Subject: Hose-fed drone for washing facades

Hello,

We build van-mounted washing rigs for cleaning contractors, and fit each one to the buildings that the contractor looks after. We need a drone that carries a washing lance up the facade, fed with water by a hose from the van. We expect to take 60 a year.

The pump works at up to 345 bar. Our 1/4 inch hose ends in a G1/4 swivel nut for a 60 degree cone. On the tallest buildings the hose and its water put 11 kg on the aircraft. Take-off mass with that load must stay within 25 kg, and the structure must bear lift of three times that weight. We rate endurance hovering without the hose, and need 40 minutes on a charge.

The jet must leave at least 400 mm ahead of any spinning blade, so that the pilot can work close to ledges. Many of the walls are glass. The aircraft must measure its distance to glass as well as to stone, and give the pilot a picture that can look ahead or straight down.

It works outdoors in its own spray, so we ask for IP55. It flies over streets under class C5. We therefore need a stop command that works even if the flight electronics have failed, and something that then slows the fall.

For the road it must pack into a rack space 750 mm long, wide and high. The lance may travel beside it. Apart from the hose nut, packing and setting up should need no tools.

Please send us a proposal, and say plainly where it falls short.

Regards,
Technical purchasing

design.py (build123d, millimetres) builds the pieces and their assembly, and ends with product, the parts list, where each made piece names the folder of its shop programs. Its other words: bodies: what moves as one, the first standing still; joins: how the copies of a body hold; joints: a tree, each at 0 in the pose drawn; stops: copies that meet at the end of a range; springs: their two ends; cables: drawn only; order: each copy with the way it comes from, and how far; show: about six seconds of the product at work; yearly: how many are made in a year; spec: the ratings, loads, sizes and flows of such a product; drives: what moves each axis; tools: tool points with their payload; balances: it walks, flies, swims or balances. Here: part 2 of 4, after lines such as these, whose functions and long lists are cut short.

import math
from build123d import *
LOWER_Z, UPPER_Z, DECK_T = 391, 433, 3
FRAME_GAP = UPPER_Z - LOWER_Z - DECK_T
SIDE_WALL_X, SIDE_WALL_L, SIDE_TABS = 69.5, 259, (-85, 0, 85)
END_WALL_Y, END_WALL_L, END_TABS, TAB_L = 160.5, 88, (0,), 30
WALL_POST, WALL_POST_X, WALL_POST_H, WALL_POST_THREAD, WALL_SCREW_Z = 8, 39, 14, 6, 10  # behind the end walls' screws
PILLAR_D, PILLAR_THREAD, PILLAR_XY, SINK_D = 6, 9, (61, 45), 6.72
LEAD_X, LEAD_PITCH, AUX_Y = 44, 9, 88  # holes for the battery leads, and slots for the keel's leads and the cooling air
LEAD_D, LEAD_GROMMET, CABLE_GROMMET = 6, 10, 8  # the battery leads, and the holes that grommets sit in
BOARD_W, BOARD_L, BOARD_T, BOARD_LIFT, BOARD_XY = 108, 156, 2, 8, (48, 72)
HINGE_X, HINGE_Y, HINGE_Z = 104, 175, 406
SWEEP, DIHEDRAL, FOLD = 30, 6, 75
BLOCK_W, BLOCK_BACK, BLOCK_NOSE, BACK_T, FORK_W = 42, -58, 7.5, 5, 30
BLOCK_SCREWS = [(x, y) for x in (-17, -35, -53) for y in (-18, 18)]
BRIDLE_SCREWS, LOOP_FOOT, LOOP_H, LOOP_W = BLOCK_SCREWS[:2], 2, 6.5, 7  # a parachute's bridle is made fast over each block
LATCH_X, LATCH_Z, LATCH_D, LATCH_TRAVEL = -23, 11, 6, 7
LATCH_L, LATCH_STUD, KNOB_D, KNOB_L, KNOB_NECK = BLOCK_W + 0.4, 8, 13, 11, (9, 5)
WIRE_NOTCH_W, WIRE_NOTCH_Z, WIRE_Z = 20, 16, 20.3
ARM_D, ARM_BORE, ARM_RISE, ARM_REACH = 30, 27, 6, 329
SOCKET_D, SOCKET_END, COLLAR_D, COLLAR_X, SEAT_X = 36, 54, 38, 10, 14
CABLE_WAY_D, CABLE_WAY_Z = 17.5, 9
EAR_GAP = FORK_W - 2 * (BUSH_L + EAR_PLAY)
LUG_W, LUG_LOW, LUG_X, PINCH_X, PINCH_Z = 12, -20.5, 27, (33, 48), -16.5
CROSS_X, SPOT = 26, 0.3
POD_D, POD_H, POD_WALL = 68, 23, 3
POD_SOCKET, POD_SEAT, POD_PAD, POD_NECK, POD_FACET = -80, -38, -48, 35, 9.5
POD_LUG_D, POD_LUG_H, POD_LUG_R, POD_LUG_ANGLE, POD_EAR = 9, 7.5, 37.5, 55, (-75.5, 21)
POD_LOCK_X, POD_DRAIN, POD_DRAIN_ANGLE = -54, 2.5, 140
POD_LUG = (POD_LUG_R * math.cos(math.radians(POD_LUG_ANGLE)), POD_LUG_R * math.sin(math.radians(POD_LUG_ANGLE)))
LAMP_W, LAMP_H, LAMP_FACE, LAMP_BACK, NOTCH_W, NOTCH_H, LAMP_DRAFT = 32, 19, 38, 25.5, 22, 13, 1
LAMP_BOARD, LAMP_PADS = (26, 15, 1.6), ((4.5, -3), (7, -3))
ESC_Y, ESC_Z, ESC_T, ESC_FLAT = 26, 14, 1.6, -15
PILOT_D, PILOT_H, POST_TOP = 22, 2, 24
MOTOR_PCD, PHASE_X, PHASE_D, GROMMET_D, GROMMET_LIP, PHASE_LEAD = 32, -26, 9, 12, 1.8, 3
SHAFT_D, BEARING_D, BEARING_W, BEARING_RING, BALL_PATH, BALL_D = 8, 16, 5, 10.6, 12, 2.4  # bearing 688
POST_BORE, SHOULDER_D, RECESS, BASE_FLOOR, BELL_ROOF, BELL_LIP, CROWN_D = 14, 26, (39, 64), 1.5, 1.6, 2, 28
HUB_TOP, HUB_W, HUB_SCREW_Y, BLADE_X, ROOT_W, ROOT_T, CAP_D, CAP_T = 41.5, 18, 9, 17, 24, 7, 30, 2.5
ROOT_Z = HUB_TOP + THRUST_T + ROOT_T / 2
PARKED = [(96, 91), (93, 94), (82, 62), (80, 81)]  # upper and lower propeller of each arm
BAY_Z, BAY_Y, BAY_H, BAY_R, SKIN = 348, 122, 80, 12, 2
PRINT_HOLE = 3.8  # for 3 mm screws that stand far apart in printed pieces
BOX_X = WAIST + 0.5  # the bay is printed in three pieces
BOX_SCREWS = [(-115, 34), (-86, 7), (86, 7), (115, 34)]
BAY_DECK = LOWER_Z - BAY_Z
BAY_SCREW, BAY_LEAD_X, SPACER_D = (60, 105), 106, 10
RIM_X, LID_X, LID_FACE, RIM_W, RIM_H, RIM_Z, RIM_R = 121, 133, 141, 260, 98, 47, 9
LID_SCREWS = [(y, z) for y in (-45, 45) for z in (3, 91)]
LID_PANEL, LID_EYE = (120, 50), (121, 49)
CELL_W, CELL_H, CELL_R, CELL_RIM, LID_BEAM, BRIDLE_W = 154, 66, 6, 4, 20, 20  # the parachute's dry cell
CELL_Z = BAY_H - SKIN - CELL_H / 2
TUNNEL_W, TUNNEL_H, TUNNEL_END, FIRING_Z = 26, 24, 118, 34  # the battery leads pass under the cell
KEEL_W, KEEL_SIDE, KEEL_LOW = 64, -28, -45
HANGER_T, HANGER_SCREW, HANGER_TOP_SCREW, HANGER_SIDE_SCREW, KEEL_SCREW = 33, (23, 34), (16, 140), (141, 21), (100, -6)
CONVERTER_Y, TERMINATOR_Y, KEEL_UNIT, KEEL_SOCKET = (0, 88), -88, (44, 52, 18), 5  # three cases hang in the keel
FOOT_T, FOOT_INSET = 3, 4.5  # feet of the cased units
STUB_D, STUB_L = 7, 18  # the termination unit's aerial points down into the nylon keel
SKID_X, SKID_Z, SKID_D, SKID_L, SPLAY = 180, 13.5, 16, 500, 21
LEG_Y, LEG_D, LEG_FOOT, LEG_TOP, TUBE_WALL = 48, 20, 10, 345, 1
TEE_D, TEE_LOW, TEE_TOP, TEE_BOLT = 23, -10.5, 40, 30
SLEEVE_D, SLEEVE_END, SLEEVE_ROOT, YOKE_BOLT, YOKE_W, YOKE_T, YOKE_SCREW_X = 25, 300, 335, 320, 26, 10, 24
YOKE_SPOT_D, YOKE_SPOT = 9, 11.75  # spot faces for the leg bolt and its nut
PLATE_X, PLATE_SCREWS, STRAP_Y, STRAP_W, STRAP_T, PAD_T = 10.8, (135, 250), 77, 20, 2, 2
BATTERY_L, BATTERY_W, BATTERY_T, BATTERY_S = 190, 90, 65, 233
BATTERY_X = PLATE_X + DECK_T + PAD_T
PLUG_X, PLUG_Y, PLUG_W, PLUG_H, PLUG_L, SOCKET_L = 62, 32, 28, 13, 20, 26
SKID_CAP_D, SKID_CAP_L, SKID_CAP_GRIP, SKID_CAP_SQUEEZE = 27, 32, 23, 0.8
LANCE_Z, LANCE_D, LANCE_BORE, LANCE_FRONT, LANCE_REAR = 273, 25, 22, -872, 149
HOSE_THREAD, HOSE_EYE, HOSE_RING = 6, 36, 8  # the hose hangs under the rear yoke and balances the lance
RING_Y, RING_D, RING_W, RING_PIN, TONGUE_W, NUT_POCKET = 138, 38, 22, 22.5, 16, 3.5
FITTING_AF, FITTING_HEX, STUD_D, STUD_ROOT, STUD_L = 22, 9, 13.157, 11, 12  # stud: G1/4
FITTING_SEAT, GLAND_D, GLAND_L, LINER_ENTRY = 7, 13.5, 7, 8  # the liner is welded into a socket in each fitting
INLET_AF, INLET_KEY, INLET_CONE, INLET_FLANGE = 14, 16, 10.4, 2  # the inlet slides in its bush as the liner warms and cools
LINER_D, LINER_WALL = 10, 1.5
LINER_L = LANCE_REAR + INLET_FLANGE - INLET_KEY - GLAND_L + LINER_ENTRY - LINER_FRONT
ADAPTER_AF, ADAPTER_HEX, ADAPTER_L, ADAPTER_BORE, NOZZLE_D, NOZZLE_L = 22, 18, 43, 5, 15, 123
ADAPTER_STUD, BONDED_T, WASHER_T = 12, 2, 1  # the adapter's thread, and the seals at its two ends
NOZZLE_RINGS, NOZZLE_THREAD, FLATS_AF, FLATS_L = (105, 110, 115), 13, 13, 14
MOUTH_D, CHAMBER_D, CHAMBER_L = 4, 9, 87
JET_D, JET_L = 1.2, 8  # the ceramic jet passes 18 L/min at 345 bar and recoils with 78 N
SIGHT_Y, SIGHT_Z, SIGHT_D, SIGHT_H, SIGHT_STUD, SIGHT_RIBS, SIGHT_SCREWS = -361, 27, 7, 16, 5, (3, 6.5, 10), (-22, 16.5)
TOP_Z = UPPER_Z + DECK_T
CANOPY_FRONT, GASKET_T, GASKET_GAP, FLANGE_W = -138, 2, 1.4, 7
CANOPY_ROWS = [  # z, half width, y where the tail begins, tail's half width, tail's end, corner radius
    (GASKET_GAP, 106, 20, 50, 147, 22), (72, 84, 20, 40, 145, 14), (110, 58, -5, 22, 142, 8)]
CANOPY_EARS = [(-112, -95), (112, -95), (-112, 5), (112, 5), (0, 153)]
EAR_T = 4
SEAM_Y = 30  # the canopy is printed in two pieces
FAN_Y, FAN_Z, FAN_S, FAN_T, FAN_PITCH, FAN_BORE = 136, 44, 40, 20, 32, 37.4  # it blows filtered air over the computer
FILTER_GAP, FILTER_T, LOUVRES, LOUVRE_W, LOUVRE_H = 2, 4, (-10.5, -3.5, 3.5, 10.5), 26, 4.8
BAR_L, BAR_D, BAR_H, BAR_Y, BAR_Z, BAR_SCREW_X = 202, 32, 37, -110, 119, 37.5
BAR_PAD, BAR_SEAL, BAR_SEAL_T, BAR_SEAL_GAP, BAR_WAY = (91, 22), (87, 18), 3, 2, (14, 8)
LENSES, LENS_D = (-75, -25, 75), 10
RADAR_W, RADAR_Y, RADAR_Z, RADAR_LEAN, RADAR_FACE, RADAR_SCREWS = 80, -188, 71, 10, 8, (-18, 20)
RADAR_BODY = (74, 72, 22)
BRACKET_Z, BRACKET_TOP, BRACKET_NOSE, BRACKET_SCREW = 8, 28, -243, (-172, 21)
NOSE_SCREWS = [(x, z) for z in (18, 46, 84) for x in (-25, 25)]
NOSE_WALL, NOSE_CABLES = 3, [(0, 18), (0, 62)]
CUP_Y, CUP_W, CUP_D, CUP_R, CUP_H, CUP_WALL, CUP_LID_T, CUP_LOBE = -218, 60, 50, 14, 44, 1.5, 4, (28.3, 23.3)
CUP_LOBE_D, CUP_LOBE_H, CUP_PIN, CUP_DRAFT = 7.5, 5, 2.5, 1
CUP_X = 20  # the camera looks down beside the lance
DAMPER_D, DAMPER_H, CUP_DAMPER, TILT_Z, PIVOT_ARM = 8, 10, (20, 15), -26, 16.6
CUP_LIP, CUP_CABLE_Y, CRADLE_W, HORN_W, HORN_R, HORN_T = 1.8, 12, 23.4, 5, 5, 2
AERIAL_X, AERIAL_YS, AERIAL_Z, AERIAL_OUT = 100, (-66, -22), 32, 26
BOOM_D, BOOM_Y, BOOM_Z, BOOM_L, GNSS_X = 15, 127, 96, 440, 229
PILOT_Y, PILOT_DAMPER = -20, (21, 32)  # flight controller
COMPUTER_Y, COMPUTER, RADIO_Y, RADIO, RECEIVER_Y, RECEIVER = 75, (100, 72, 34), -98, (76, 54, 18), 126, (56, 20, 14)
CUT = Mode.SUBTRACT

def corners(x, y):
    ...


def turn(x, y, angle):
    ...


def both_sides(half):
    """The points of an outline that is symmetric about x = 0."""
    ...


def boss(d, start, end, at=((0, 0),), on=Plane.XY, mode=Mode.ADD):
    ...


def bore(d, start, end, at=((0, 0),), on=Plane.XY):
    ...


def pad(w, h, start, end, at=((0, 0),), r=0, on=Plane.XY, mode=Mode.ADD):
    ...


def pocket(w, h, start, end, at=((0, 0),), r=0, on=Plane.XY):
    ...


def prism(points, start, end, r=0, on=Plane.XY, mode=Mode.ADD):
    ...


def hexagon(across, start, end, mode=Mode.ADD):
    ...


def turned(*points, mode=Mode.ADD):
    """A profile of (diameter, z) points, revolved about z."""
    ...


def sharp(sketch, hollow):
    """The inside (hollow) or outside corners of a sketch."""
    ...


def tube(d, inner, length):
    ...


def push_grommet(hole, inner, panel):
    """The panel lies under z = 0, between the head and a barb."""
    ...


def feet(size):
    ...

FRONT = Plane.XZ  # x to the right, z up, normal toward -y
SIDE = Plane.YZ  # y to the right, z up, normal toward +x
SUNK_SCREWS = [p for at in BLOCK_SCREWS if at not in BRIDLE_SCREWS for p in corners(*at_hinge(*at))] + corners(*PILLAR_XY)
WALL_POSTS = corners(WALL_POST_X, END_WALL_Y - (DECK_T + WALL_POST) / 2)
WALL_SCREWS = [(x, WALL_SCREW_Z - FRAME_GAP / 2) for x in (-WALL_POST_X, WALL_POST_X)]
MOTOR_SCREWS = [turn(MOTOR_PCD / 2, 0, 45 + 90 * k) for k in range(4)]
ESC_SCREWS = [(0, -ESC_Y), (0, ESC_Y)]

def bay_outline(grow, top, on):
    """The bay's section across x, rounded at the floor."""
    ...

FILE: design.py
def make_parachute_box():
    """Open toward +x, where a rim carries the lid."""
    with BuildPart() as p:
        pad(RIM_W, RIM_H, RIM_X, LID_X, [(0, RIM_Z)], RIM_R, SIDE)
        chamfer(p.faces().sort_by(Axis.X)[0].edges(), 0.8)
        extrude(bay_outline(0, BAY_H, SIDE.offset(BOX_X)), amount=RIM_X - BOX_X, dir=(1, 0, 0))
        pocket(RIM_W - 2 * SKIN, RIM_H - 2 * SKIN, RIM_X + SKIN, LID_X, [(0, RIM_Z)], RIM_R - SKIN, SIDE)
        extrude(bay_outline(-SKIN, BAY_H - SKIN, SIDE.offset(BOX_X + SKIN)), amount=LID_X - BOX_X, dir=(1, 0, 0), mode=CUT)
        pad(CELL_W + 2 * SKIN, BAY_H, BOX_X, RIM_X + SKIN, [(0, BAY_H / 2)], on=SIDE)  # the cell, and the rim that its gasket sticks on
        pad(CELL_W + 2 * CELL_RIM, CELL_H + 2 * CELL_RIM, RIM_X, LID_X - GASKET_GAP, [(0, CELL_Z)], CELL_R + CELL_RIM, SIDE)
        pocket(CELL_W, BAY_H - 2 * SKIN, BOX_X + SKIN, RIM_X, [(0, BAY_H / 2)], CELL_R, SIDE)
        pocket(CELL_W, CELL_H, RIM_X, LID_X, [(0, CELL_Z)], CELL_R, SIDE)
        pad(TUNNEL_W + 2 * SKIN, TUNNEL_H + SKIN, BOX_X, RIM_X, [(0, (TUNNEL_H + SKIN) / 2)], on=SIDE)
        pocket(TUNNEL_W, TUNNEL_H - SKIN, BOX_X, TUNNEL_END, [(0, (TUNNEL_H + SKIN) / 2)], 3, SIDE)
        pocket(2 * (TUNNEL_END - BAY_LEAD_X), TUNNEL_W, 0, SKIN + 3, [(BAY_LEAD_X, 0)], 3)
        boss(CABLE_GROMMET + 5, BOX_X, BOX_X + NOSE_WALL, [(0, FIRING_Z)], SIDE)
        bore(CABLE_GROMMET, BOX_X, BOX_X + NOSE_WALL, [(0, FIRING_Z)], SIDE)
        bore(3, 0, SKIN, [(BAY_LEAD_X, -100), (BAY_LEAD_X, 100)])  # drains beside the cell
        pocket(BRIDLE_W + 2, 4 * SKIN, LID_X - 2.5, LID_X, [(0, RIM_Z + RIM_H / 2)], on=SIDE)  # the bridle leaves by this notch
        boss(8, RIM_X, LID_X, LID_SCREWS, SIDE)
        bore(4, LID_X - 8, LID_X, LID_SCREWS, SIDE)
        bore(PRINT_HOLE, BOX_X, BOX_X + SKIN, BOX_SCREWS, SIDE)
        pad(26, 15, RIM_X + 2, LID_X - 1, [(y, RIM_Z - RIM_H / 2 - 6.5) for y in (-26, 26)], 2, SIDE)  # slotted lugs
        pocket(18, 3, RIM_X, LID_X, [(y, RIM_Z - RIM_H / 2 - 7) for y in (-26, 26)], 1, SIDE)
    return p.part


def cell_rim(on):
    with BuildSketch(on, mode=Mode.PRIVATE) as s:
        RectangleRounded(CELL_W + 2 * CELL_RIM, CELL_H + 2 * CELL_RIM, CELL_R + CELL_RIM)
        RectangleRounded(CELL_W, CELL_H, CELL_R, mode=CUT)
    return s.sketch


def make_lid_gasket():
    with BuildPart() as p:
        extrude(cell_rim(Plane.XY), amount=GASKET_T, dir=(0, 0, 1))
    return p.part


def make_bay_lid():
    """Held by four nylon screws, which break when the parachute fires; two beams take its 1000 N to them with 30 MPa."""
    with BuildPart() as p:
        pad(RIM_W, RIM_H, LID_X, LID_FACE, [(0, RIM_Z)], RIM_R, SIDE)
        chamfer(p.faces().sort_by(Axis.X)[-1].edges(), 1.5)
        pocket(RIM_W - 2 * SKIN, RIM_H - 2 * SKIN, LID_X, LID_FACE - 2.5, [(0, RIM_Z)], RIM_R - SKIN, SIDE)
        extrude(cell_rim(SIDE.shift_origin((0, 0, CELL_Z)).offset(LID_X)), amount=LID_FACE - LID_X, dir=(1, 0, 0))  # a rib presses the gasket
        pad(LID_BEAM, RIM_H - 2 * SKIN, LID_X, LID_FACE, [(y, RIM_Z) for y, _ in LID_SCREWS[::2]], on=SIDE)
        with BuildSketch(SIDE.offset(LID_FACE)):  # tread of sunk hexagons
            for row, z in enumerate((-34, -11.5, 11.5, 34)):
                for column in range(-4, 5 - row % 2):
                    y = 26 * column + 13 * (row % 2)
                    if abs(y) > LID_PANEL[0] / 2 + 8 or abs(z) > LID_PANEL[1] / 2:
                        Polygon(*[(y + a, RIM_Z + z + b) for a, b in ((0, -12), (10, -7), (10, 7), (0, 12), (-10, 7), (-10, -7))], align=None)
            with Locations((0, RIM_Z)):
                Rectangle(LID_PANEL[0] + 4, LID_PANEL[1] + 4, mode=CUT)
            with Locations(*LID_SCREWS):
                Circle(6, mode=CUT)
        extrude(amount=-1.2, mode=CUT)
        pad(*LID_PANEL, LID_FACE, LID_FACE + 0.8, [(0, RIM_Z)], 4, SIDE)
        boss(9, LID_X, LID_FACE, LID_SCREWS + [(-LID_EYE[0], LID_EYE[1]), LID_EYE], SIDE)
        bore(PRINT_HOLE, LID_X, LID_FACE, LID_SCREWS, SIDE)
        bore(6.8, LID_FACE - 2, LID_FACE, LID_SCREWS, SIDE)
        bore(2, LID_X, LID_FACE, [(-LID_EYE[0], LID_EYE[1]), LID_EYE], SIDE)
    return p.part


def make_tether_eye():
    with BuildPart() as p:
        boss(2.5, -7, 2)
        with Locations(Location((0, 0, 4.6), (90, 0, 0))):
            Torus(3.6, 1)
    return p.part


def make_parachute():
    """150 wide, to leave between the lower rotors' discs, which are 176 apart."""
    with BuildPart() as p:
        pad(CELL_W - 4, CELL_H - 3, BOX_X + SKIN, LID_X - 0.5, [(0, CELL_Z)], 10, SIDE)
        pocket(TUNNEL_W + 8, 2 * (TUNNEL_H + 3), BOX_X, RIM_X + 1, r=2, on=SIDE)
        bore(16, BOX_X, BOX_X + 12, [(0, FIRING_Z)], SIDE)  # the gas generator's socket
    return p.part


def make_keel():
    """Covers the converters and the termination unit, and drops off by its four screws."""
    length = BAY_Y - 0.2
    with BuildPart() as p:
        prism(both_sides([(KEEL_W / 2, 0), (KEEL_W / 2, KEEL_SIDE), (12, KEEL_LOW)]), -length, length, on=FRONT)
        prism(both_sides([(KEEL_W / 2 - SKIN, 0), (KEEL_W / 2 - SKIN, KEEL_SIDE + 1), (11.3, KEEL_LOW + SKIN)]), SKIN - length, length - SKIN,
              on=FRONT, mode=CUT)
        for side in (-1, 1):
            for f in (0.2, 0.5, 0.8):  # ribs
                pad(2, 4, 12 - length, length - 12, [(side * (KEEL_W / 2 - f * (KEEL_W / 2 - 12)), KEEL_SIDE + f * (KEEL_LOW - KEEL_SIDE) - 1)], on=FRONT)
            bore(PRINT_HOLE, -KEEL_W, KEEL_W, [(side * KEEL_SCREW[0], KEEL_SCREW[1])], SIDE)
        pocket(KEEL_W + 2, YOKE_W + 1, -YOKE_T - 4, 0, [(0, -LEG_Y), (0, LEG_Y)])
        bore(3, KEEL_LOW, KEEL_LOW + SKIN, [(0, -100), (0, 100)])  # drains
        pocket(HOSE_EYE + 4, YOKE_W - 2, KEEL_LOW - 3, KEEL_SIDE, [(0, LEG_Y)], 4)  # the hose's sling reaches its eye here
    return p.part


def make_lance_hanger():
    pin = LANCE_Z + RING_PIN - BAY_Z
    with BuildPart() as p:
        prism(both_sides([(KEEL_W / 2, BAY_DECK), (KEEL_W / 2, KEEL_SIDE + 2), (TONGUE_W / 2, pin + 6), (TONGUE_W / 2, pin - 6)]), BAY_Y,
              BAY_Y + HANGER_T, on=FRONT)
        chamfer(p.faces().sort_by(Axis.Y)[0].edges(), 1)
        prism(both_sides([(KEEL_W / 2 - 4, 26), (KEEL_W / 2 - 4, KEEL_SIDE + 4), (8, pin + 12)]), BAY_Y, BAY_Y + HANGER_T - 4, on=FRONT, mode=CUT)
        face = [(-HANGER_SCREW[0], HANGER_SCREW[1]), HANGER_SCREW]
        bore(4.5, BAY_Y, BAY_Y + HANGER_T, face, FRONT)
        bore(8, BAY_Y + HANGER_T - 4, BAY_Y + HANGER_T, face, FRONT)
        bore(2.3, BAY_DECK - 12, BAY_DECK, [(x, -HANGER_TOP_SCREW[1]) for x in (-HANGER_TOP_SCREW[0], HANGER_TOP_SCREW[0])])
        bore(5.3, -KEEL_W, KEEL_W, [(-RING_Y, pin)], SIDE)
        bore(PRINT_HOLE, -KEEL_W, KEEL_W, [(-HANGER_SIDE_SCREW[0], HANGER_SIDE_SCREW[1])], SIDE)
    return p.part


def unit(size, fins=0, hanging=False):
    """A cased electronic unit that stands on z = 0, with a recessed foot at two corners; its sockets are at +x and -x, or in its base if it hangs."""
    w, l, h = size
    with BuildPart() as p:
        pad(w, l, 0, h, r=3)
        if fins:
            pocket(w / fins / 2, l, h - 8, h, [((k + 1) * w / (fins + 1) - w / 2, 0) for k in range(fins)])
        if hanging:
            pocket(10, 22, 0, KEEL_SOCKET)
        else:
            for side in (-1, 1):
                pocket(l / 2, 5, side * (w / 2 - 2), side * w / 2, [(0, 6)], on=SIDE)
        pocket(4 * FOOT_INSET, 4 * FOOT_INSET, FOOT_T, h, [(-w / 2, -l / 2), (w / 2, l / 2)], 4)
        bore(3.4, 0, FOOT_T, feet(size))
    return p.part


def make_converter():
    return unit(KEEL_UNIT, 6, hanging=True)


def make_termination_unit():
    return unit(KEEL_UNIT, hanging=True)


def make_termination_aerial():
    """A helical stub that stands on the unit's metal case, which is its ground plane."""
    with BuildPart() as p:
        boss(STUB_D, KEEL_UNIT[2], KEEL_UNIT[2] + STUB_L)
        fillet(p.faces().sort_by(Axis.Z)[-1].edges(), 2)
    return p.part


def make_computer():
    return unit(COMPUTER, 12)


def make_radio():
    return unit(RADIO, 9)


def make_satellite_receiver():
    return unit(RECEIVER)


def make_flight_controller():
    with BuildPart() as p:
        pad(2 * PILOT_DAMPER[0] + 10, 2 * PILOT_DAMPER[1] + 24, 0, 16, r=4)
        pad(38, 38, 16, 36, r=3)
        chamfer(p.faces().sort_by(Axis.Z)[-1].edges(), 2)
        pocket(14, 5, 12, 16, [(x, y) for x in (-10, 10) for y in (-38, -28, 28, 38)])  # sockets
        bore(3.4, 0, FOOT_T, corners(*PILOT_DAMPER))
        bore(7, FOOT_T, 16, corners(*PILOT_DAMPER))
    return p.part


def make_damper():
    with BuildPart() as p:
        turned((3, 0), (DAMPER_D, 0), (DAMPER_D, 2), (DAMPER_D + 2, 4), (DAMPER_D + 2, 6), (DAMPER_D, 8), (DAMPER_D, DAMPER_H), (3, DAMPER_H),
               (3, DAMPER_H + 5), (0, DAMPER_H + 5), (0, 6), (3, 6))
    return p.part


# ---------------------------------------------------------------- landing gear
def leg_frame(z=SKID_Z):
    return Pos(SKID_X, 0, z) * Rot(0, -SPLAY, 0)


def make_leg_yoke():
    """Origin under the bay's floor; a sleeve for one leg tube at each end."""
    leg = Plane(leg_frame(SKID_Z - BAY_Z))
    spot = lambda x, s: (leg.from_local_coords((x, 0, s)).X, leg.from_local_coords((x, 0, s)).Z)
    slope = math.tan(math.radians(SPLAY))
    outer, inner = spot(YOKE_W / 2, SLEEVE_ROOT), spot(-YOKE_W / 2, SLEEVE_ROOT)
    with BuildPart() as p:
        with BuildSketch(FRONT) as s:
            Polygon(*both_sides([(outer[0] + outer[1] * slope, 0), outer, inner, (inner[0] + (inner[1] + YOKE_T) * slope, -YOKE_T)]), align=None)
            fillet(sharp(s, True), 5.2)
        extrude(amount=YOKE_W / 2, both=True)
        boss(SLEEVE_D, SLEEVE_END, SLEEVE_ROOT, on=leg)
        bore(LEG_D + 0.05, SLEEVE_END, LEG_TOP, on=leg)
        bore(4.2, -YOKE_W, YOKE_W, [spot(0, YOKE_BOLT)], FRONT)
        for side in (-1, 1):
            bore(YOKE_SPOT_D, side * YOKE_SPOT, side * YOKE_W, [spot(0, YOKE_BOLT)], FRONT)
        bore(5, -YOKE_T, 0, [(YOKE_SCREW_X, 0)])
        split(bisect_by=Plane.YZ)
        mirror(about=Plane.YZ)
        bore(HOSE_THREAD, -YOKE_T, 0)
    return p.part


def make_hose_eye():
    with BuildPart() as p:
        turned((0, -13), (HOSE_THREAD, -13), (HOSE_THREAD, 0), (20, 0), (20, 2.7), (4.5, 6), (0, 6))
        with Locations(Location((0, 0, HOSE_EYE / 2 + 0.1), (90, 0, 0))):
            Torus((HOSE_EYE - HOSE_RING) / 2, HOSE_RING / 2)
    return p.part


def make_yoke_spacer():
    with BuildPart() as p:
        add(tube(SPACER_D, 5.5, BAY_DECK))
        chamfer(p.edges().filter_by(GeomType.CIRCLE).group_by(SortBy.RADIUS)[-1], 0.3)
    return p.part


def make_leg_tube():
    with BuildPart() as p:
        boss(LEG_D, LEG_FOOT, LEG_TOP)
        bore(LEG_D - 2 * TUBE_WALL, LEG_FOOT, LEG_TOP)
        bore(3.2, -LEG_D, LEG_D, [(0, TEE_BOLT)], FRONT)
        bore(4.2, -LEG_D, LEG_D, [(0, YOKE_BOLT)], FRONT)
        bore(5, 0, LEG_D, [(0, s) for s in PLATE_SCREWS], SIDE)
    return p.part


def make_skid_tube():
    return tube(SKID_D, SKID_D - 2 * TUBE_WALL, SKID_L)


def make_tee():
    with BuildPart() as p:
        Sphere(TEE_D / 2)
        boss(TEE_D, 0, TEE_TOP)
        chamfer(p.edges().sort_by(Axis.Z)[-1], 0.3)
        pocket(TEE_D, TEE_D, -TEE_D, TEE_LOW)
        bore(LEG_D + 0.1, LEG_FOOT, TEE_TOP)
        bore(SKID_D + 0.1, -TEE_D, TEE_D, on=FRONT)
        bore(3.2, -TEE_D, TEE_D, [(0, TEE_BOLT)], FRONT)
    return p.part


def make_skid_cap():
    d, hole = SKID_CAP_D, SKID_D - SKID_CAP_SQUEEZE
    with BuildPart() as p:
        ribs = [q for z in (4, 10) for q in ((d, z), (d - 2, z + 0.8), (d - 2, z + 1.7), (d, z + 2.5))]
        with BuildSketch(Plane.XZ) as s:
            Polygon(*[(a / 2, z) for a, z in [(hole, 0), (d - 4, 0), (d, 2), *ribs, (d, SKID_CAP_L), (0, SKID_CAP_L), (0, SKID_CAP_GRIP),
                                              (hole, SKID_CAP_GRIP)]], align=None)
            fillet(s.vertices().sort_by_distance((d / 2, SKID_CAP_L))[0], 8)
        revolve(axis=Axis.Z)
    return p.part


PLATE_HOLES = [(x, s) for x in (-LEG_Y, LEG_Y) for s in PLATE_SCREWS]


def make_battery_plate():
    low, top = BATTERY_S - BATTERY_W / 2, BATTERY_S + BATTERY_W / 2
    with BuildPart() as p:
        prism(both_sides([(32, 112), (56, 80), (97, 80), (97, 163), (93, 176), (93, top + 12)]), 0, DECK_T, 3.5)
        pocket(56, 104, 0, DECK_T, [(0, 208)], 4)
        pocket(STRAP_W + 4, 4, 0, DECK_T, [(x, s) for x in (-STRAP_Y, STRAP_Y) for s in (88, low - 1.5, top + 1.5)], 1.5)
        with Locations(*[(*at, DECK_T) for at in PLATE_HOLES]):
            CounterSinkHole(1.7, SINK_D / 2, counter_sink_angle=90)
    return p.part


def make_battery_pad():
    with BuildPart() as p:
        pad(BATTERY_L - 14, BATTERY_W - 10, 0, PAD_T, [(0, BATTERY_S)], 4)
        bore(8, 0, PAD_T, PLATE_HOLES)  # leaves the plate's screws free
    return p.part


def make_battery_cells():
    with BuildPart() as p:
        pad(BATTERY_T - 2, BATTERY_W - 2, 1 - BATTERY_L / 2, BATTERY_L / 2 - 1, r=2, on=FRONT)
    return p.part


def make_battery_sleeve():
    with BuildPart() as p:
        pad(BATTERY_T, BATTERY_W, -BATTERY_L / 2, BATTERY_L / 2, r=3, on=FRONT)
        pocket(BATTERY_T - 2, BATTERY_W - 2, 1 - BATTERY_L / 2, BATTERY_L / 2 - 1, r=2, on=FRONT)
        pocket(BATTERY_T - 14, BATTERY_W - 16, -BATTERY_L, BATTERY_L, r=19, on=FRONT)
    return p.part


def make_battery_strap():
    depth = BATTERY_X + BATTERY_T - PLATE_X
    middle = [(PLATE_X + depth / 2, BATTERY_S)]
    with BuildPart() as p:
        pad(depth + 2 * STRAP_T, BATTERY_W + 2 * STRAP_T, -STRAP_W / 2, STRAP_W / 2, middle, 3, FRONT)
        pad(2 * STRAP_T + 1, 30, -STRAP_W / 2, STRAP_W / 2, [(PLATE_X + depth + STRAP_T + 0.5, BATTERY_S + 28)], 2, FRONT)  # the end that is pressed down
        pocket(depth, BATTERY_W, -STRAP_W, STRAP_W, middle, on=FRONT)
    return p.part


def make_battery_socket():
    with BuildPart() as p:
        pad(PLUG_W, PLUG_H, -SOCKET_L, 0, [(0, PLUG_H / 2)], 3, FRONT)
        pocket(PLUG_W - 3, PLUG_H - 3, -10, 0, [(0, PLUG_H / 2)], 2, FRONT)
    return p.part


def make_battery_plug():
    with BuildPart() as p:
        pad(PLUG_W, PLUG_H, 0, PLUG_L, [(0, PLUG_H / 2)], 3, FRONT)
        pad(PLUG_W - 2.96, PLUG_H - 2.96, -10, 0, [(0, PLUG_H / 2)], 2.02, FRONT)
    return p.part


def make_rivet_nut():
    with BuildPart() as p:
        turned((3, 0), (7, 0), (7, -0.8), (5, -0.8), (5, -8), (3, -8))
    return p.part


# ---------------------------------------------------------------- lance: z along the tube, toward its nearer end
def make_lance_tube():
    return tube(LANCE_D, LANCE_BORE, LANCE_REAR - LANCE_FRONT)


def make_liner():
    return tube(LINER_D, LINER_D - 2 * LINER_WALL, LINER_L)


def make_liner_spacer():
    """Two of them keep the liner from ringing at the rotors' speed; they go on from the side, after the welding."""
    with BuildPart() as p:
        boss(LANCE_BORE - 0.4, -5, 5)
        chamfer(p.edges().filter_by(GeomType.CIRCLE), 1)
        bore(LINER_D + 0.2, -5, 5)
        pocket(LINER_D + 0.2, LANCE_BORE, -5, 5, [(0, LANCE_BORE / 2)])
    return p.part


def weld_nipple(across, low, seat):
    """A hexagon from z = low, a G1/4 stud above it, and the liner's socket under z = seat."""
    top, end = FITTING_HEX + STUD_L, seat - GLAND_L
    hexagon(across, low, FITTING_HEX)
    boss(GLAND_D, end, low)
    turned((0, FITTING_HEX), (STUD_ROOT, FITTING_HEX), (STUD_ROOT, FITTING_HEX + 2), (STUD_D, FITTING_HEX + 3), (STUD_D, top - 1),
           (STUD_ROOT, top), (0, top))
    bore(LINER_D - 2 * LINER_WALL, end, top)
    bore(LINER_D + 0.1, end, end + LINER_ENTRY)


def make_lance_fitting():
    with BuildPart() as p:
        turned((0, -FITTING_SEAT), (LANCE_BORE - 1.2, -FITTING_SEAT), (LANCE_BORE - 0.2, 0.5 - FITTING_SEAT), (LANCE_BORE - 0.2, 0), (0, 0))
        weld_nipple(FITTING_AF, 0, -FITTING_SEAT)
    return p.part


def make_inlet_fitting():
    """Slim enough to pass through the carbon tube; the hose's swivel nut seals on its 60 degree cone, ISO 8434-6."""
    top = FITTING_HEX + STUD_L
    with BuildPart() as p:
        weld_nipple(INLET_AF, -INLET_KEY, -INLET_KEY)
        turned((0, top), (INLET_CONE, top), (0, top - INLET_CONE / 2 / math.tan(math.radians(30))), mode=CUT)
    return p.part


def make_inlet_bush():
    """Glued into the tube's end; its hexagon takes the hose's twist and side pull off the liner."""
    d, low = LANCE_BORE - 0.3, 1 - INLET_KEY
    with BuildPart() as p:
        turned((0, low), (d - 1, low), (d, low + 0.5), (d, -INLET_FLANGE), (LANCE_D, -INLET_FLANGE), (LANCE_D, 0), (0, 0))
        hexagon(INLET_AF + 0.3, low, 0, CUT)
    return p.part


def make_bonded_seal():
    return tube(20.6, 13.7, BONDED_T)  # for G1/4


def make_nozzle_washer():
    return tube(13.5, 10.2, WASHER_T)  # DIN 7603 A


def make_nozzle_adapter():
    """From the lance's G1/4 stud to the nozzle's M10 x 1, in one piece that bears the pump's surges."""
    end = ADAPTER_L + ADAPTER_STUD
    with BuildPart() as p:
        hexagon(ADAPTER_AF, 0, ADAPTER_HEX)
        boss(NOZZLE_D, ADAPTER_HEX, ADAPTER_L)
        boss(10, ADAPTER_L, end)
        bore(STUD_D, 0, STUD_L + 2)
        bore(ADAPTER_BORE, 0, end)
    return p.part


def make_nozzle():
    d, l = NOZZLE_D, NOZZLE_L
    with BuildPart() as p:
        rings = [q for z in NOZZLE_RINGS for q in ((d, z), (d - 0.8, z), (d - 0.8, z + 0.8), (d, z + 0.8))]
        turned((10, 0), (d - 1, 0), (d, 0.5), *rings, (d, l - 0.8), (d - 1.6, l), (MOUTH_D, l), (MOUTH_D, CHAMBER_L), (CHAMBER_D, CHAMBER_L),
               (CHAMBER_D, NOZZLE_THREAD), (10, NOZZLE_THREAD))
        pocket(4, d, 0, FLATS_L, [(side * (FLATS_AF / 2 + 2), 0) for side in (-1, 1)])
    return p.part


def make_jet_insert():
    """Bonded at the chamber's end, where the pressure holds it on the shoulder."""
    d = CHAMBER_D - 0.05
    with BuildPart() as p:
        turned((7, 0), (d, 0), (d, JET_L - 0.4), (d - 0.8, JET_L), (JET_D, JET_L), (JET_D, JET_L - 2.5))
    return p.part


def make_lance_sleeve():
    with BuildPart() as p:
        turned((LANCE_D + 0.2, 0), (28.5, 0), (30, -1), (30, -48), (27.5, -52), (LANCE_D + 0.2, -52))
        pad(31, 11, -96, -50, r=1.5)  # side tabs
        pad(34, 1.6, -60, -30, [(0, -3), (0, 3)])
        bore(LANCE_D + 0.2, -96, 0)
    return p.part


def make_lance_ring():
    with BuildPart() as p:
        boss(RING_D, -RING_W / 2, RING_W / 2)
        fillet(p.edges().filter_by(GeomType.CIRCLE), 2)
        pad(TONGUE_W + 16, RING_PIN + 6, -7, 7, [(0, RING_PIN / 2 + 2.5)], 2)
        pocket(TONGUE_W + 0.4, 20, -RING_W, RING_W, [(0, RING_PIN + 3.7)])
        bore(LANCE_D + 0.2, -RING_W, RING_W)
        bore(5.3, -RING_D, RING_D, [(RING_PIN, 0)], SIDE)
        with BuildSketch(SIDE.offset(-TONGUE_W / 2 - 8)):  # holds the thumb screw's nut
            with Locations((RING_PIN, 0)):
                RegularPolygon(8.1 / 2, 6, major_radius=False)
        extrude(amount=NUT_POCKET, mode=CUT)
    return p.part


def make_thumb_screw():
    with BuildPart() as p:
        boss(5, -40, 0)
        boss(9, 0, 8)
        boss(19, 8, 15)
        bore(6, 8, 15, [turn(10.5, 0, 72 * k) for k in range(5)])
    return p.part


def make_sight_clamp():
    with BuildPart() as p:
        boss(LANCE_D + 4, -36, 36)
        pad(30, 2 * SIGHT_Z - 1, -8, 8, [(0, 0.5)], 1.5)
        pad(LANCE_D + 9, 3, -36, 36)
        for x in (-9, 9):
            prism([(-10, -34), (1 - SIGHT_Z, -8), (1 - SIGHT_Z, 8), (-10, 34)], x - 1, x + 1, on=SIDE)
        bore(LANCE_D, -36, 36)
        pocket(1.6, 2 * SIGHT_Z, -36, 36, [(0, -8)])
        bore(3.4, -16, 16, [(y, 0) for y in SIGHT_SCREWS], SIDE)
        bore(4, -SIGHT_Z, 7 - SIGHT_Z, on=FRONT)
    return p.part


def make_sight_post():
    with BuildPart() as p:
        d = SIGHT_D
        ribs = [q for z in SIGHT_RIBS for q in ((d, z), (d - 2, z), (d - 2, z + 1.6), (d, z + 1.6))]
        turned((0, -SIGHT_STUD), (2.2, -SIGHT_STUD), (3, 0.4 - SIGHT_STUD), (3, -1.1), (2.2, -1.1), (2.2, 0), (d, 0), *ribs, (d, SIGHT_H - 1),
               (d - 2, SIGHT_H), (0, SIGHT_H))
    return p.part


# ---------------------------------------------------------------- canopy
def canopy_plan(row, inset=0, z=None):
    height, half, knee, tail, end, r = row
    with BuildSketch(Plane.XY.offset(height if z is None else z), mode=Mode.PRIVATE) as s:
        Polygon(*both_sides([(half - inset, CANOPY_FRONT + inset), (half - inset, knee - inset / 4), (tail - 0.7 * inset, end - inset)]), align=None)
        fillet(s.vertices(), r - inset)
    return s.sketch.faces()[0]


FAN_SCREWS = [(x, FAN_Z + z) for x, z in corners(FAN_PITCH / 2, FAN_PITCH / 2)]

def canopy(keep):
    """The hood in front of the seam, or the tail behind it; the two are glued at an inner frame."""
    base, shoulder, top = CANOPY_ROWS
    aerials = [(y, AERIAL_Z) for y in AERIAL_YS]
    with BuildPart() as p:
        loft([canopy_plan(row) for row in CANOPY_ROWS], ruled=True)
        with BuildPart(mode=CUT):
            loft([canopy_plan(base, 2.8, GASKET_GAP + SKIN), canopy_plan(shoulder, SKIN), canopy_plan(top, 1.4, top[0] - SKIN)], ruled=True)
            pocket(300, 2 * SKIN, 0, top[0], [(0, SEAM_Y)])
        loft([canopy_plan(base, FLANGE_W), canopy_plan(shoulder, FLANGE_W), canopy_plan(top, FLANGE_W - 2, top[0] - FLANGE_W)], ruled=True, mode=CUT)
        for x, y in CANOPY_EARS:
            boss(10, 0, EAR_T, [(x, y)])
            pad(*((10, 10) if x else (10, 9)), GASKET_GAP, EAR_T, [(x - math.copysign(5, x), y) if x else (x, y - 4.5)])
        bore(PRINT_HOLE, 0, EAR_T, CANOPY_EARS)
        pad(*BAR_PAD, top[0] - SKIN, BAR_Z, [(0, BAR_Y)], 4)
        pocket(*BAR_SEAL, BAR_Z - BAR_SEAL_GAP, BAR_Z, [(0, BAR_Y)], 2)
        bore(4.5, top[0] - SKIN, BAR_Z, [(-BAR_SCREW_X, BAR_Y), (BAR_SCREW_X, BAR_Y)])
        pocket(*BAR_WAY, top[0] - SKIN, BAR_Z, [(0, BAR_Y)], 3)
        pad(60, 82, -CANOPY_FRONT - NOSE_WALL, -CANOPY_FRONT - 1, [(0, 51)], 4, FRONT)  # a flat seat for the nose's screws and grommets
        bore(3.2, -CANOPY_FRONT - 5, -CANOPY_FRONT, NOSE_SCREWS, FRONT)
        bore(CABLE_GROMMET, -CANOPY_FRONT - 5, -CANOPY_FRONT, NOSE_CABLES, FRONT)
        for side in (-1, 1):
            boss(15, side * (AERIAL_X - 8), side * AERIAL_X, aerials, SIDE)
            bore(11, side * (AERIAL_X - 12), side * (AERIAL_X - 4), aerials, SIDE)
            bore(6.5, side * (AERIAL_X - 12), side * AERIAL_X, aerials, SIDE)
            boss(BOOM_D + 5, side * 16, side * 46, [(BOOM_Y, BOOM_Z)], SIDE)
        bore(BOOM_D + 0.2, -60, 60, [(BOOM_Y, BOOM_Z)], SIDE)
        slats = FAN_Y + FILTER_GAP + FILTER_T  # a seat for fan and filter behind louvres that shed the spray
        pad(FAN_S + 4, FAN_S + 4, 0.5 - shoulder[4], -FAN_Y, [(0, FAN_Z)], 4, FRONT)
        bore(FAN_BORE, -slats, -FAN_Y, [(0, FAN_Z)], FRONT)
        bore(2.3, -FAN_Y - 7, -FAN_Y, FAN_SCREWS, FRONT)
        for z in LOUVRES:
            low, high = FAN_Z + z - LOUVRE_H / 2, FAN_Z + z + LOUVRE_H / 2
            prism([(slats, low), (slats + 6, low - 6), (slats + 6, high - 6), (slats, high)], -LOUVRE_W / 2, LOUVRE_W / 2, on=SIDE, mode=CUT)
        split(bisect_by=FRONT.offset(-SEAM_Y), keep=keep)
    return p.part


def make_canopy():
    return canopy(Keep.TOP)


def make_canopy_tail():
    return canopy(Keep.BOTTOM)


def make_fan():
    with BuildPart() as p:
        pad(FAN_S, FAN_S, 0, FAN_T, r=3)
        bore(FAN_BORE, 0, FAN_T)
        bore(3.5, 0, FAN_T, corners(FAN_PITCH / 2, FAN_PITCH / 2))
        boss(22, 0.5, FAN_T)
        with Locations((0, 0, FAN_T - 1.25)), PolarLocations(15, 3):
            Box(9, 3, 2.5)  # struts
        with Locations((0, 0, 9)), PolarLocations(12.5, 7):
            Box(9, 12, 0.8, rotation=(50, 0, 0))
    return p.part


def make_fan_filter():
    with BuildPart() as p:
        boss(FAN_BORE, 0, FILTER_T)
    return p.part


def make_canopy_gasket():
    with BuildPart() as p:
        extrude(canopy_plan(CANOPY_ROWS[0], 0, 0), amount=GASKET_T, dir=(0, 0, 1))
        extrude(canopy_plan(CANOPY_ROWS[0], FLANGE_W, 0), amount=GASKET_T, dir=(0, 0, 1), mode=CUT)
    return p.part


def make_cable_grommet():
    return push_grommet(CABLE_GROMMET, 3.5, NOSE_WALL)


def make_stereo_gasket():
    with BuildPart() as p:
        pad(BAR_SEAL[0] - 0.6, BAR_SEAL[1] - 0.6, 0, BAR_SEAL_T, r=2)
        pocket(*BAR_WAY, 0, BAR_SEAL_T, r=3)
        bore(4.5, 0, BAR_SEAL_T, [(-BAR_SCREW_X, 0), (BAR_SCREW_X, 0)])
    return p.part


def make_stereo_case():
    with BuildPart() as p:
        pad(BAR_L, BAR_H, -BAR_D / 2, BAR_D / 2, [(0, BAR_H / 2)], 4, FRONT)
        chamfer(p.faces().sort_by(Axis.Y)[0].edges(), 1)
        pocket(BAR_L - 6, BAR_H - 6, BAR_D / 2 - 4, BAR_D / 2, [(0, BAR_H / 2)], 1.5, FRONT)
        for x in LENSES:
            boss(12, BAR_D / 2 - 4, BAR_D / 2 - 1, [(x, BAR_H / 2)], FRONT)
            bore(LENS_D, BAR_D / 2 - 3, BAR_D / 2, [(x, BAR_H / 2)], FRONT)
        bore(4, 0, 8, [(-BAR_SCREW_X, 0), (BAR_SCREW_X, 0)])
        pocket(9, 3.5, 0, 6, r=1.5)  # USB-C
    return p.part


def make_stereo_lens():
    with BuildPart() as p:
        boss(LENS_D, 0, 2)
        fillet(p.edges().sort_by(Axis.Z)[-1], 1.5)
    return p.part


def make_stereo_face():
    with BuildPart() as p:
        pad(BAR_L - 6, BAR_H - 6, BAR_D / 2 - 4, BAR_D / 2, [(0, BAR_H / 2)], 1.5, FRONT)
        bore(14, 0, BAR_D, [(x, BAR_H / 2) for x in LENSES], FRONT)
    return p.part


RADAR = Pos(0, RADAR_Y, RADAR_Z) * Rot(90 - RADAR_LEAN, 0, 0)
RADAR_SCREW_Z = -RADAR_FACE - RADAR_BODY[2] + 6


def make_radar():
    w, h, depth = RADAR_BODY
    with BuildPart() as p:
        pad(RADAR_W, RADAR_W, -RADAR_FACE, 0, r=7)
        fillet(p.faces().sort_by(Axis.Z)[-1].edges(), 2)
        for d in (14, 26, 38, 50, 72):  # lens rings
            turned((d, 0), (d + 1.5, -0.4), (d + 3, 0), mode=CUT)
        pad(w, h, -RADAR_FACE - depth, -RADAR_FACE, r=4)
        for side in (-1, 1):
            bore(3, side * (w / 2 - 7), side * w / 2, [(y, RADAR_SCREW_Z) for y in RADAR_SCREWS], SIDE)
    return p.part


def make_radar_mount():
    w, h, depth = RADAR_BODY
    face, back = Plane(RADAR), -CANOPY_FRONT
    across = Plane(RADAR * Location(SIDE))
    with BuildPart() as p:
        pad(RADAR_W, RADAR_W, -70, -RADAR_FACE, r=7, on=face)
        pocket(w + 0.4, h + 0.4, -70, -RADAR_FACE, r=4, on=face)
        pad(RADAR_W - 4, 72, back, back + 3, [(0, BRACKET_TOP + 36)], 4, FRONT)
        boss(8, back, back + 9, NOSE_SCREWS[2:], FRONT)
        pad(100, 100, back, back + 80, [(0, BRACKET_TOP + 50)], on=FRONT, mode=Mode.INTERSECT)
        pocket(w + 0.4, 24, BRACKET_TOP, BRACKET_TOP + 6, [(0, CANOPY_FRONT - 15)])  # open to the bracket below
        pad(6, 12, BRACKET_SCREW[1] - 5, BRACKET_TOP + 1, [(side * (RADAR_W / 2 - 5.7), BRACKET_SCREW[0]) for side in (-1, 1)])
        bore(2.3, -RADAR_W, RADAR_W, [BRACKET_SCREW], SIDE)
        bore(2.3, back, back + 9, NOSE_SCREWS[2:], FRONT)
        bore(CABLE_GROMMET + 5, back, back + 3, NOSE_CABLES[1:], FRONT)
        bore(3.4, -RADAR_W, RADAR_W, [(y, RADAR_SCREW_Z) for y in RADAR_SCREWS], across)
    return p.part


CUP_DAMPERS = [(x + CUP_X, y + CUP_Y) for x, y in corners(*CUP_DAMPER)]


def make_camera_bracket():
    back, half = -CANOPY_FRONT, RADAR_W / 2
    plan = lambda w: [(w - half, CANOPY_FRONT - w), (half - w, CANOPY_FRONT - w), (half - w, -186 - w / 2), (CUP_X + 29 - w, -195 - w / 2),
                      (CUP_X + 29 - w, BRACKET_NOSE + w + 8), (CUP_X + 20 - w / 2, BRACKET_NOSE + w), (CUP_X - 20 + w / 2, BRACKET_NOSE + w),
                      (CUP_X - 29 + w, BRACKET_NOSE + w + 8), (CUP_X - 29 + w, -212 + w), (w - half, -205 + w)]
    with BuildPart() as p:
        prism(plan(0), BRACKET_Z, BRACKET_TOP, 3)
        prism(plan(2.5), BRACKET_Z + SKIN, BRACKET_TOP - SKIN, mode=CUT)
        pocket(RADAR_W - 5, 40, BRACKET_TOP - SKIN, BRACKET_TOP, [(0, CANOPY_FRONT - 22.5)])
        boss(9, BRACKET_Z, BRACKET_TOP, CUP_DAMPERS)
        bore(4, BRACKET_Z, BRACKET_Z + 7, CUP_DAMPERS)
        boss(8, back, back + 9, NOSE_SCREWS[:2], FRONT)
        bore(2.3, back, back + 9, NOSE_SCREWS[:2], FRONT)
        bore(CABLE_GROMMET + 5, back, back + 3, NOSE_CABLES[:1], FRONT)
        bore(10, BRACKET_Z, BRACKET_Z + SKIN, [(CUP_X, CUP_Y + CUP_CABLE_Y)])  # cable way and drain
        bore(3.2, -RADAR_W, RADAR_W, [BRACKET_SCREW], SIDE)
    return p.part


def cup_shell(inset):
    with BuildPart(mode=Mode.PRIVATE) as p:
        with BuildSketch():
            RectangleRounded(CUP_W - 2 * inset, CUP_D - 2 * inset, CUP_R - inset)
        extrude(amount=CUP_H - inset, dir=(0, 0, -1), taper=CUP_DRAFT)
        fillet(p.faces().sort_by(Axis.Z)[0].edges(), CUP_R - 3 - inset)
    return p.part


def make_camera_cup():
    with BuildPart() as p:
        add(cup_shell(0))
        with BuildSketch():
            for sx, sy in corners(1, 1):
                SlotCenterPoint((sx * (CUP_LOBE[0] - 1.5), sy * (CUP_LOBE[1] - 1.5)), (sx * CUP_LOBE[0], sy * CUP_LOBE[1]), CUP_LOBE_D)
        extrude(amount=CUP_LOBE_H, dir=(0, 0, -1), taper=CUP_DRAFT)
        add(cup_shell(CUP_WALL), mode=CUT)
        bore(CUP_PIN, -CUP_LOBE_H, 0, corners(*CUP_LOBE))
    return p.part


def cup_rim(*insets):
    with BuildSketch(mode=Mode.PRIVATE) as s:
        for inset, mode in zip(insets, (Mode.ADD, CUT)):
            RectangleRounded(CUP_W - 2 * inset, CUP_D - 2 * inset, CUP_R - inset, mode=mode)
    return s.sketch


def make_cup_gasket():
    with BuildPart() as p:
        extrude(cup_rim(0, CUP_LIP), amount=GASKET_T, dir=(0, 0, 1))
    return p.part


def make_cup_lid():
    with BuildPart() as p:
        pad(CUP_W, CUP_D, 0, CUP_LID_T, r=CUP_R)
        boss(CUP_LOBE_D, 0, CUP_LID_T + 2, corners(*CUP_LOBE))
        extrude(cup_rim(0, CUP_LIP), amount=GASKET_GAP, dir=(0, 0, 1), mode=CUT)  # the lobes seat, and leave this gap for the gasket
        extrude(cup_rim(CUP_LIP, CUP_LIP + 1.2), amount=2, dir=(0, 0, -1))  # a lip locates the cup
        pad(14, 38, -PIVOT_ARM, -12, [(0, -15)], 2, SIDE)  # pivot arm
        pad(14, 38, 13, 17, [(0, -15)], 2, SIDE)  # servo arm
        pocket(CUP_W, CUP_D, CUP_LID_T, 10, r=CUP_R)
        pocket(8.8, 20.4, 13, 17, [(0, TILT_Z + 5.5)], on=SIDE)
        bore(1.8, 0, CUP_LID_T + 2, corners(*CUP_LOBE))
        bore(1.8, 13, 17, [(0, TILT_Z + 18.5)], SIDE)
        bore(2.5, -PIVOT_ARM, -12, [(0, TILT_Z)], SIDE)
        bore(3.4, 0, CUP_LID_T, corners(*CUP_DAMPER))
        bore(CABLE_GROMMET, 0, CUP_LID_T, [(0, CUP_CABLE_Y)])
        bore(CABLE_GROMMET + 5, 0, CUP_LID_T - NOSE_WALL, [(0, CUP_CABLE_Y)])
    return p.part


def make_servo_case():
    with BuildPart() as p:
        pad(8.4, 20, 12.5, 27, [(0, 5.5)], 0.5, SIDE)
        pad(8.4, 7, 17, 18.2, [(0, 18)], on=SIDE)
        bore(2.4, 17, 19, [(0, 18.5)], SIDE)
        bore(4.1, 12.5, 15, on=SIDE)
    return p.part


def make_servo_output():
    with BuildPart() as p:
        boss(4, CRADLE_W / 2, 15, on=SIDE)
        pad(HORN_W, HORN_R + HORN_W, CRADLE_W / 2 - HORN_T, CRADLE_W / 2, [(0, HORN_R / 2)], 2.4, SIDE)  # the horn, screwed on its spline
    return p.part


def make_camera_cradle():
    with BuildPart() as p:
        pad(CRADLE_W, 18, -8, 8, r=3, on=FRONT)
        pocket(14.2, 14.2, -6, 8, on=FRONT)
        bore(6, -8, -6, on=FRONT)
        pocket(HORN_W + 0.2, HORN_R + HORN_W + 0.2, CRADLE_W / 2 - HORN_T, CRADLE_W / 2, [(0, HORN_R / 2)], 2.5, SIDE)  # keys the servo's horn
        bore(1.8, -12, -7, on=SIDE)
    return p.part


def make_pilot_camera():
    with BuildPart() as p:
        pad(14, 14, -6, 8, on=FRONT)
        boss(12, 8, 13.5, on=FRONT)
        chamfer(p.faces().sort_by(Axis.Y)[0].edges(), 1)
        bore(7, 12.5, 13.5, on=FRONT)
    return p.part


def make_aerial_jack():
    with BuildPart() as p:
        boss(4, -12, -6)
        hexagon(8, -6, -4)
        boss(6.35, -4, 8)  # SMA, 1/4-36
    return p.part


def make_aerial_nut():
    with BuildPart() as p:
        hexagon(8, 0, 3)
        bore(6.35, 0, 3)
    return p.part


def aerial(height, d):
    """A rod on an elbow; the SMA socket lies along z, the rod along y."""
    with BuildPart() as p:
        boss(11, 3, AERIAL_OUT + 7)
        bore(6.35, 3, 9)
        with BuildSketch(Plane.XY.offset(AERIAL_OUT + 2)) as s:
            Polygon((0, 0), (5, 0), (5, 24), (d / 2, 30), (d / 2 - 1.2, height), (0, height), align=None)
            fillet(s.vertices().group_by(Axis.Y)[-1].sort_by(Axis.X)[-1], 2)
        revolve(axis=Axis((0, 0, AERIAL_OUT + 2), (0, 1, 0)))
    return p.part


def make_long_aerial():
    return aerial(160, 10)


def make_short_aerial():
    return aerial(132, 8.5)


def make_boom_tube():
    with BuildPart() as p:
        add(tube(BOOM_D, BOOM_D - 2 * TUBE_WALL, BOOM_L))
        bore(8, 0, BOOM_D, [(0, BOOM_L / 2)], FRONT)  # the two coaxial leads leave here
    return p.part


GNSS_SCREWS = [(0, -12), (0, 12)]


def make_satellite_mount():
    """Origin on the boom's axis under the aerial; the boom comes from -x."""
    with BuildPart() as p:
        pad(54, 42, -11, 10, [(-4, 0)], 4)
        bore(BOOM_D + 0.2, -31, BOOM_L / 2 - GNSS_X, on=SIDE)
        bore(10, -10, 0, on=SIDE)
        bore(12, -5, 10)
        pocket(12, 34, -11, 7, [(14, 0)], 3)
        bore(3.4, -11, 10, GNSS_SCREWS)
        bore(6.5, -11, 6, GNSS_SCREWS)
    return p.part


def make_satellite_aerial():
    with BuildPart() as p:
        turned((0, 0), (41, 0), (35, 50), (0, 50))
        fillet(p.edges().sort_by(Axis.Z)[-1], 2.5)
        bore(3, 0, 6, GNSS_SCREWS)
        bore(8, 0, 6)
    return p.part


# ---------------------------------------------------------------- standard parts
def make_cap_screw(d, length):
    head, key = {3: (5.5, 2.5), 4: (7, 3), 5: (8.5, 4)}[d]
    with BuildPart() as p:
        turned((0, -length), (d, -length), (d, 0), (head, 0), (head, 0.9 * d), (head - 0.2 * d, d), (0, d))
        hexagon(key, 0.45 * d, d, CUT)
    return p.part


def make_button_screw(d, length):
    head, key = 1.9 * d, {3: 2, 4: 2.5, 5: 3}[d]
    with BuildPart() as p:
        turned((0, -length), (d, -length), (d, 0), (head, 0), (head, 0.08 * d), (1.5 * d, 0.36 * d), (0.9 * d, 0.55 * d), (0, 0.55 * d))
        hexagon(key, 0.2 * d, d, CUT)
    return p.part


def make_sunk_screw(d, length):
    with BuildPart() as p:
        turned((0, -length), (d, -length), (d, -0.62 * d), (2.24 * d, 0), (0, 0))
        hexagon(2, -1.2, 0, CUT)
    return p.part


def make_tapping_screw(d, length):
    with BuildPart() as p:
        turned((0, -length), (0.2 * d, -length), (d, 0.8 * d - length), (d, 0), (1.9 * d, 0), (1.9 * d, 0.48 * d), (1.24 * d, 0.83 * d), (0, 0.83 * d))
        pocket(d, 0.22 * d, 0.4 * d, d)
        pocket(0.22 * d, d, 0.4 * d, d)
    return p.part


def make_lock_nut(d):
    across, high, top = {3: (5.5, 2.4, 4), 4: (7, 3.2, 5), 5: (8, 4.7, 6.2)}[d]
    with BuildPart() as p:
        hexagon(across, 0, high)
        boss(across - 0.5, high, top)
        bore(d, 0, top)
    return p.part


def make_insert(d, length):
    with BuildPart() as p:
        turned((d, 0), (d + 1, 0), (d + 1, -length), (d, -length))
    return p.part


def make_clinch_nut():
    with BuildPart() as p:
        turned((3, -0.9), (4.2, -0.9), (4.2, 0), (6.3, 0), (6.3, 1.5), (3, 1.5))
    return p.part


def make_board_standoff():
    with BuildPart() as p:
        hexagon(5.5, 0, BOARD_LIFT)
        bore(3, 0, BOARD_LIFT)
    return p.part


# ---------------------------------------------------------------- where the copies stand
UNDER = Rot(180, 0, 0)  # z down
TO_FRONT, TO_REAR, TO_LEFT, TO_RIGHT = Rot(90, 0, 0), Rot(-90, 0, 0), Rot(0, 90, 0), Rot(0, -90, 0)  # z toward -y, +y, +x, -x
ARMS = ["front left", "rear left", "rear right", "front right"]
ROTORS = [f"{arm} {level}" for arm in ARMS for level in ("upper", "lower")]
HANDS = [-1, 1, 1, -1, -1, 1, 1, -1]  # 1: anticlockwise from above

hinges = [Pos(x, y, HINGE_Z) * Rot(0, 0, a) for x, y, a in ((HINGE_X, -HINGE_Y, -SWEEP), (HINGE_X, HINGE_Y, SWEEP), (-HINGE_X, HINGE_Y, 180 - SWEEP),
                                                            (-HINGE_X, -HINGE_Y, 180 + SWEEP))]
latches = [h * Pos(LATCH_X, 0, LATCH_Z) for h in hinges]
arms = [h * Rot(0, -DIHEDRAL, 0) for h in hinges]
pods = [a * Pos(ARM_REACH, 0, ARM_RISE) for a in arms]
halves = [pod * way for pod in pods for way in (Pos(), UNDER)]
motors = [h * Pos(0, 0, POD_H) for h in halves]
spins = [pod * Rot(0, 0, a) for pod, angles in zip(pods, PARKED) for a in angles]
bells = [s * (UNDER if k % 2 else Pos()) * Pos(0, 0, POD_H) for k, s in enumerate(spins)]
blades = [s * Rot(0, 0, a) * Pos(BLADE_X, 0, (-1) ** k * (POD_H + ROOT_Z)) for k, s in enumerate(spins) for a in (0, 180)]
sides = [Pos(), Rot(0, 0, 180)]
bay, top = Pos(0, 0, BAY_Z), Pos(0, 0, TOP_Z)
bays = [bay * s for s in sides]
skids = [s * leg_frame() for s in sides]
legs = [s * Pos(0, y, 0) for s in skids for y in (-LEG_Y, LEG_Y)]
batteries = [s * Pos(BATTERY_X + BATTERY_T / 2, 0, BATTERY_S) for s in skids]
plugs = [s * Pos(PLUG_X, 0, BATTERY_S + BATTERY_W / 2) * r * Pos(0, PLUG_Y, 0) for s, r in zip(skids, sides)]
lance = lambda y: Pos(0, y, LANCE_Z) * TO_FRONT
inlet = Pos(0, LANCE_REAR + INLET_FLANGE, LANCE_Z) * TO_REAR
adapter = lance(LANCE_FRONT - FITTING_HEX - BONDED_T)
nozzle = adapter * Pos(0, 0, ADAPTER_L + WASHER_T)
cup = top * Pos(CUP_X, CUP_Y, BRACKET_Z - DAMPER_H - CUP_LID_T)
tilt = cup * Pos(0, 0, TILT_Z)
fan = top * Pos(0, FAN_Y, FAN_Z) * TO_FRONT
jacks = [top * Pos(0, y, AERIAL_Z) * s * Location(SIDE) * Pos(0, 0, AERIAL_X) for s in sides for y in AERIAL_YS]
masts = [top * Pos(0, BOOM_Y, BOOM_Z) * s * Pos(GNSS_X, 0, 0) for s in sides]


def spread(frames, points, z, way=Pos()):
    return [f * Pos(x, y, z) * way for f in frames for x, y in points]


def facing(frames, half, at=(0, 0, 0), ways=(TO_FRONT, TO_REAR)):
    """Two places on each frame that look away from each other."""
    return [f * Pos(*at) * way * Pos(0, 0, half) for f in frames for way in ways]


ORIGIN, ACROSS = [Pos()], (TO_LEFT, TO_RIGHT)
PLACES = {
    "Lower deck": [Pos(0, 0, LOWER_Z)],
    "Upper deck": [Pos(0, 0, UPPER_Z)],
    "Side wall": [s * Pos(SIDE_WALL_X - DECK_T / 2, 0, UPPER_Z - FRAME_GAP / 2) * Location(SIDE) for s in sides],
    "End wall": [s * Pos(0, DECK_T / 2 - END_WALL_Y, UPPER_Z - FRAME_GAP / 2) * TO_FRONT for s in sides],
    "Wall post": spread(ORIGIN, WALL_POSTS, LOWER_Z + DECK_T),
    "Wall screw": spread(ORIGIN, WALL_POSTS, LOWER_Z, UNDER) + [s * Pos(x, -END_WALL_Y - DECK_T / 2, LOWER_Z + DECK_T + WALL_SCREW_Z) * TO_FRONT
                                                                for s in sides for x, _ in WALL_SCREWS],
    "Deck pillar": spread(ORIGIN, corners(*PILLAR_XY), LOWER_Z + DECK_T),
    "Lower deck screw": spread(hinges, BLOCK_SCREWS, LOWER_Z - HINGE_Z, UNDER) + spread(ORIGIN, corners(*PILLAR_XY), LOWER_Z, UNDER),
    "Upper deck screw": spread(ORIGIN, SUNK_SCREWS, TOP_Z),
    "Bridle loop": spread(hinges, [(BRIDLE_SCREWS[0][0], 0)], TOP_Z - HINGE_Z),
    "Bridle screw": spread(hinges, BRIDLE_SCREWS, TOP_Z + LOOP_FOOT - HINGE_Z),
    "Lead grommet": spread(ORIGIN, corners(LEAD_X, LEAD_PITCH), LOWER_Z + DECK_T),
    "Board standoff": spread(ORIGIN, corners(*BOARD_XY), LOWER_Z + DECK_T),
    "Power board": [Pos(0, 0, LOWER_Z + DECK_T + BOARD_LIFT)],
    "Board screw": spread(ORIGIN, corners(*BOARD_XY), LOWER_Z, UNDER) + spread(ORIGIN, corners(*BOARD_XY), LOWER_Z + DECK_T + BOARD_LIFT + BOARD_T),
    "Hinge block": hinges,
    "Cable clamp": [h * Pos(BLOCK_BACK, 0, WIRE_NOTCH_Z) * Location(SIDE) for h in hinges],
    "Pivot pin": [h * TO_FRONT for h in hinges],
    "Pivot screw, thread lock": facing(hinges, BLOCK_W / 2),
    "Latch bolt": [l * TO_FRONT for l in latches],
    "Latch knob": facing(latches, LATCH_L / 2),
    "Latch spring": [l * Pos(-LATCH_D / 2, 0, 0) * TO_RIGHT for l in latches],
    "Latch guide screw, thread lock": [l * Pos(LATCH_D / 2 - 40, 0, 0) * TO_RIGHT for l in latches],
    "Arm socket": arms,
    "Pivot bush": facing(arms, EAR_GAP / 2),
    "Cable bush": [a * Pos(SEAT_X, 0, CABLE_WAY_Z) * TO_LEFT for a in arms],
    "Socket pinch screw": [a * Pos(x, -LUG_W / 2, PINCH_Z) * TO_FRONT for a in arms for x in PINCH_X],
    "Tube lock screw": facing(arms, SOCKET_D / 2 - SPOT, (CROSS_X, 0, ARM_RISE)),
    "Arm tube": [a * Pos(SEAT_X, 0, ARM_RISE) * TO_LEFT for a in arms],
    "Pod half": halves,
    "Pod screw": spread(halves, [POD_LUG, POD_EAR], POD_LUG_H),
    "Pod lock screw": spread(halves, [(POD_LOCK_X, 0)], POD_NECK / 2),
    "Lamp lens": pods,
    "Lamp board": [pod * Pos(LAMP_BACK - LAMP_BOARD[2], 0, 0) * Location(SIDE) for pod in pods],
    "Speed controller": [h * Pos(0, 0, ESC_Z - ESC_T) for h in halves],
    "Controller screw": spread(halves, ESC_SCREWS, ESC_Z - ESC_T, UNDER),
    "Motor base": motors,
    "Motor screw, thread lock": spread(motors, MOTOR_SCREWS, -POD_WALL, UNDER),
    "Phase grommet": spread(motors, [(PHASE_X, 0)], BASE_FLOOR),
    "Stator": motors,
    "Bearing outer ring": [m * Pos(0, 0, z) for m in motors for z in (-PILOT_H, POST_TOP - BEARING_W)],
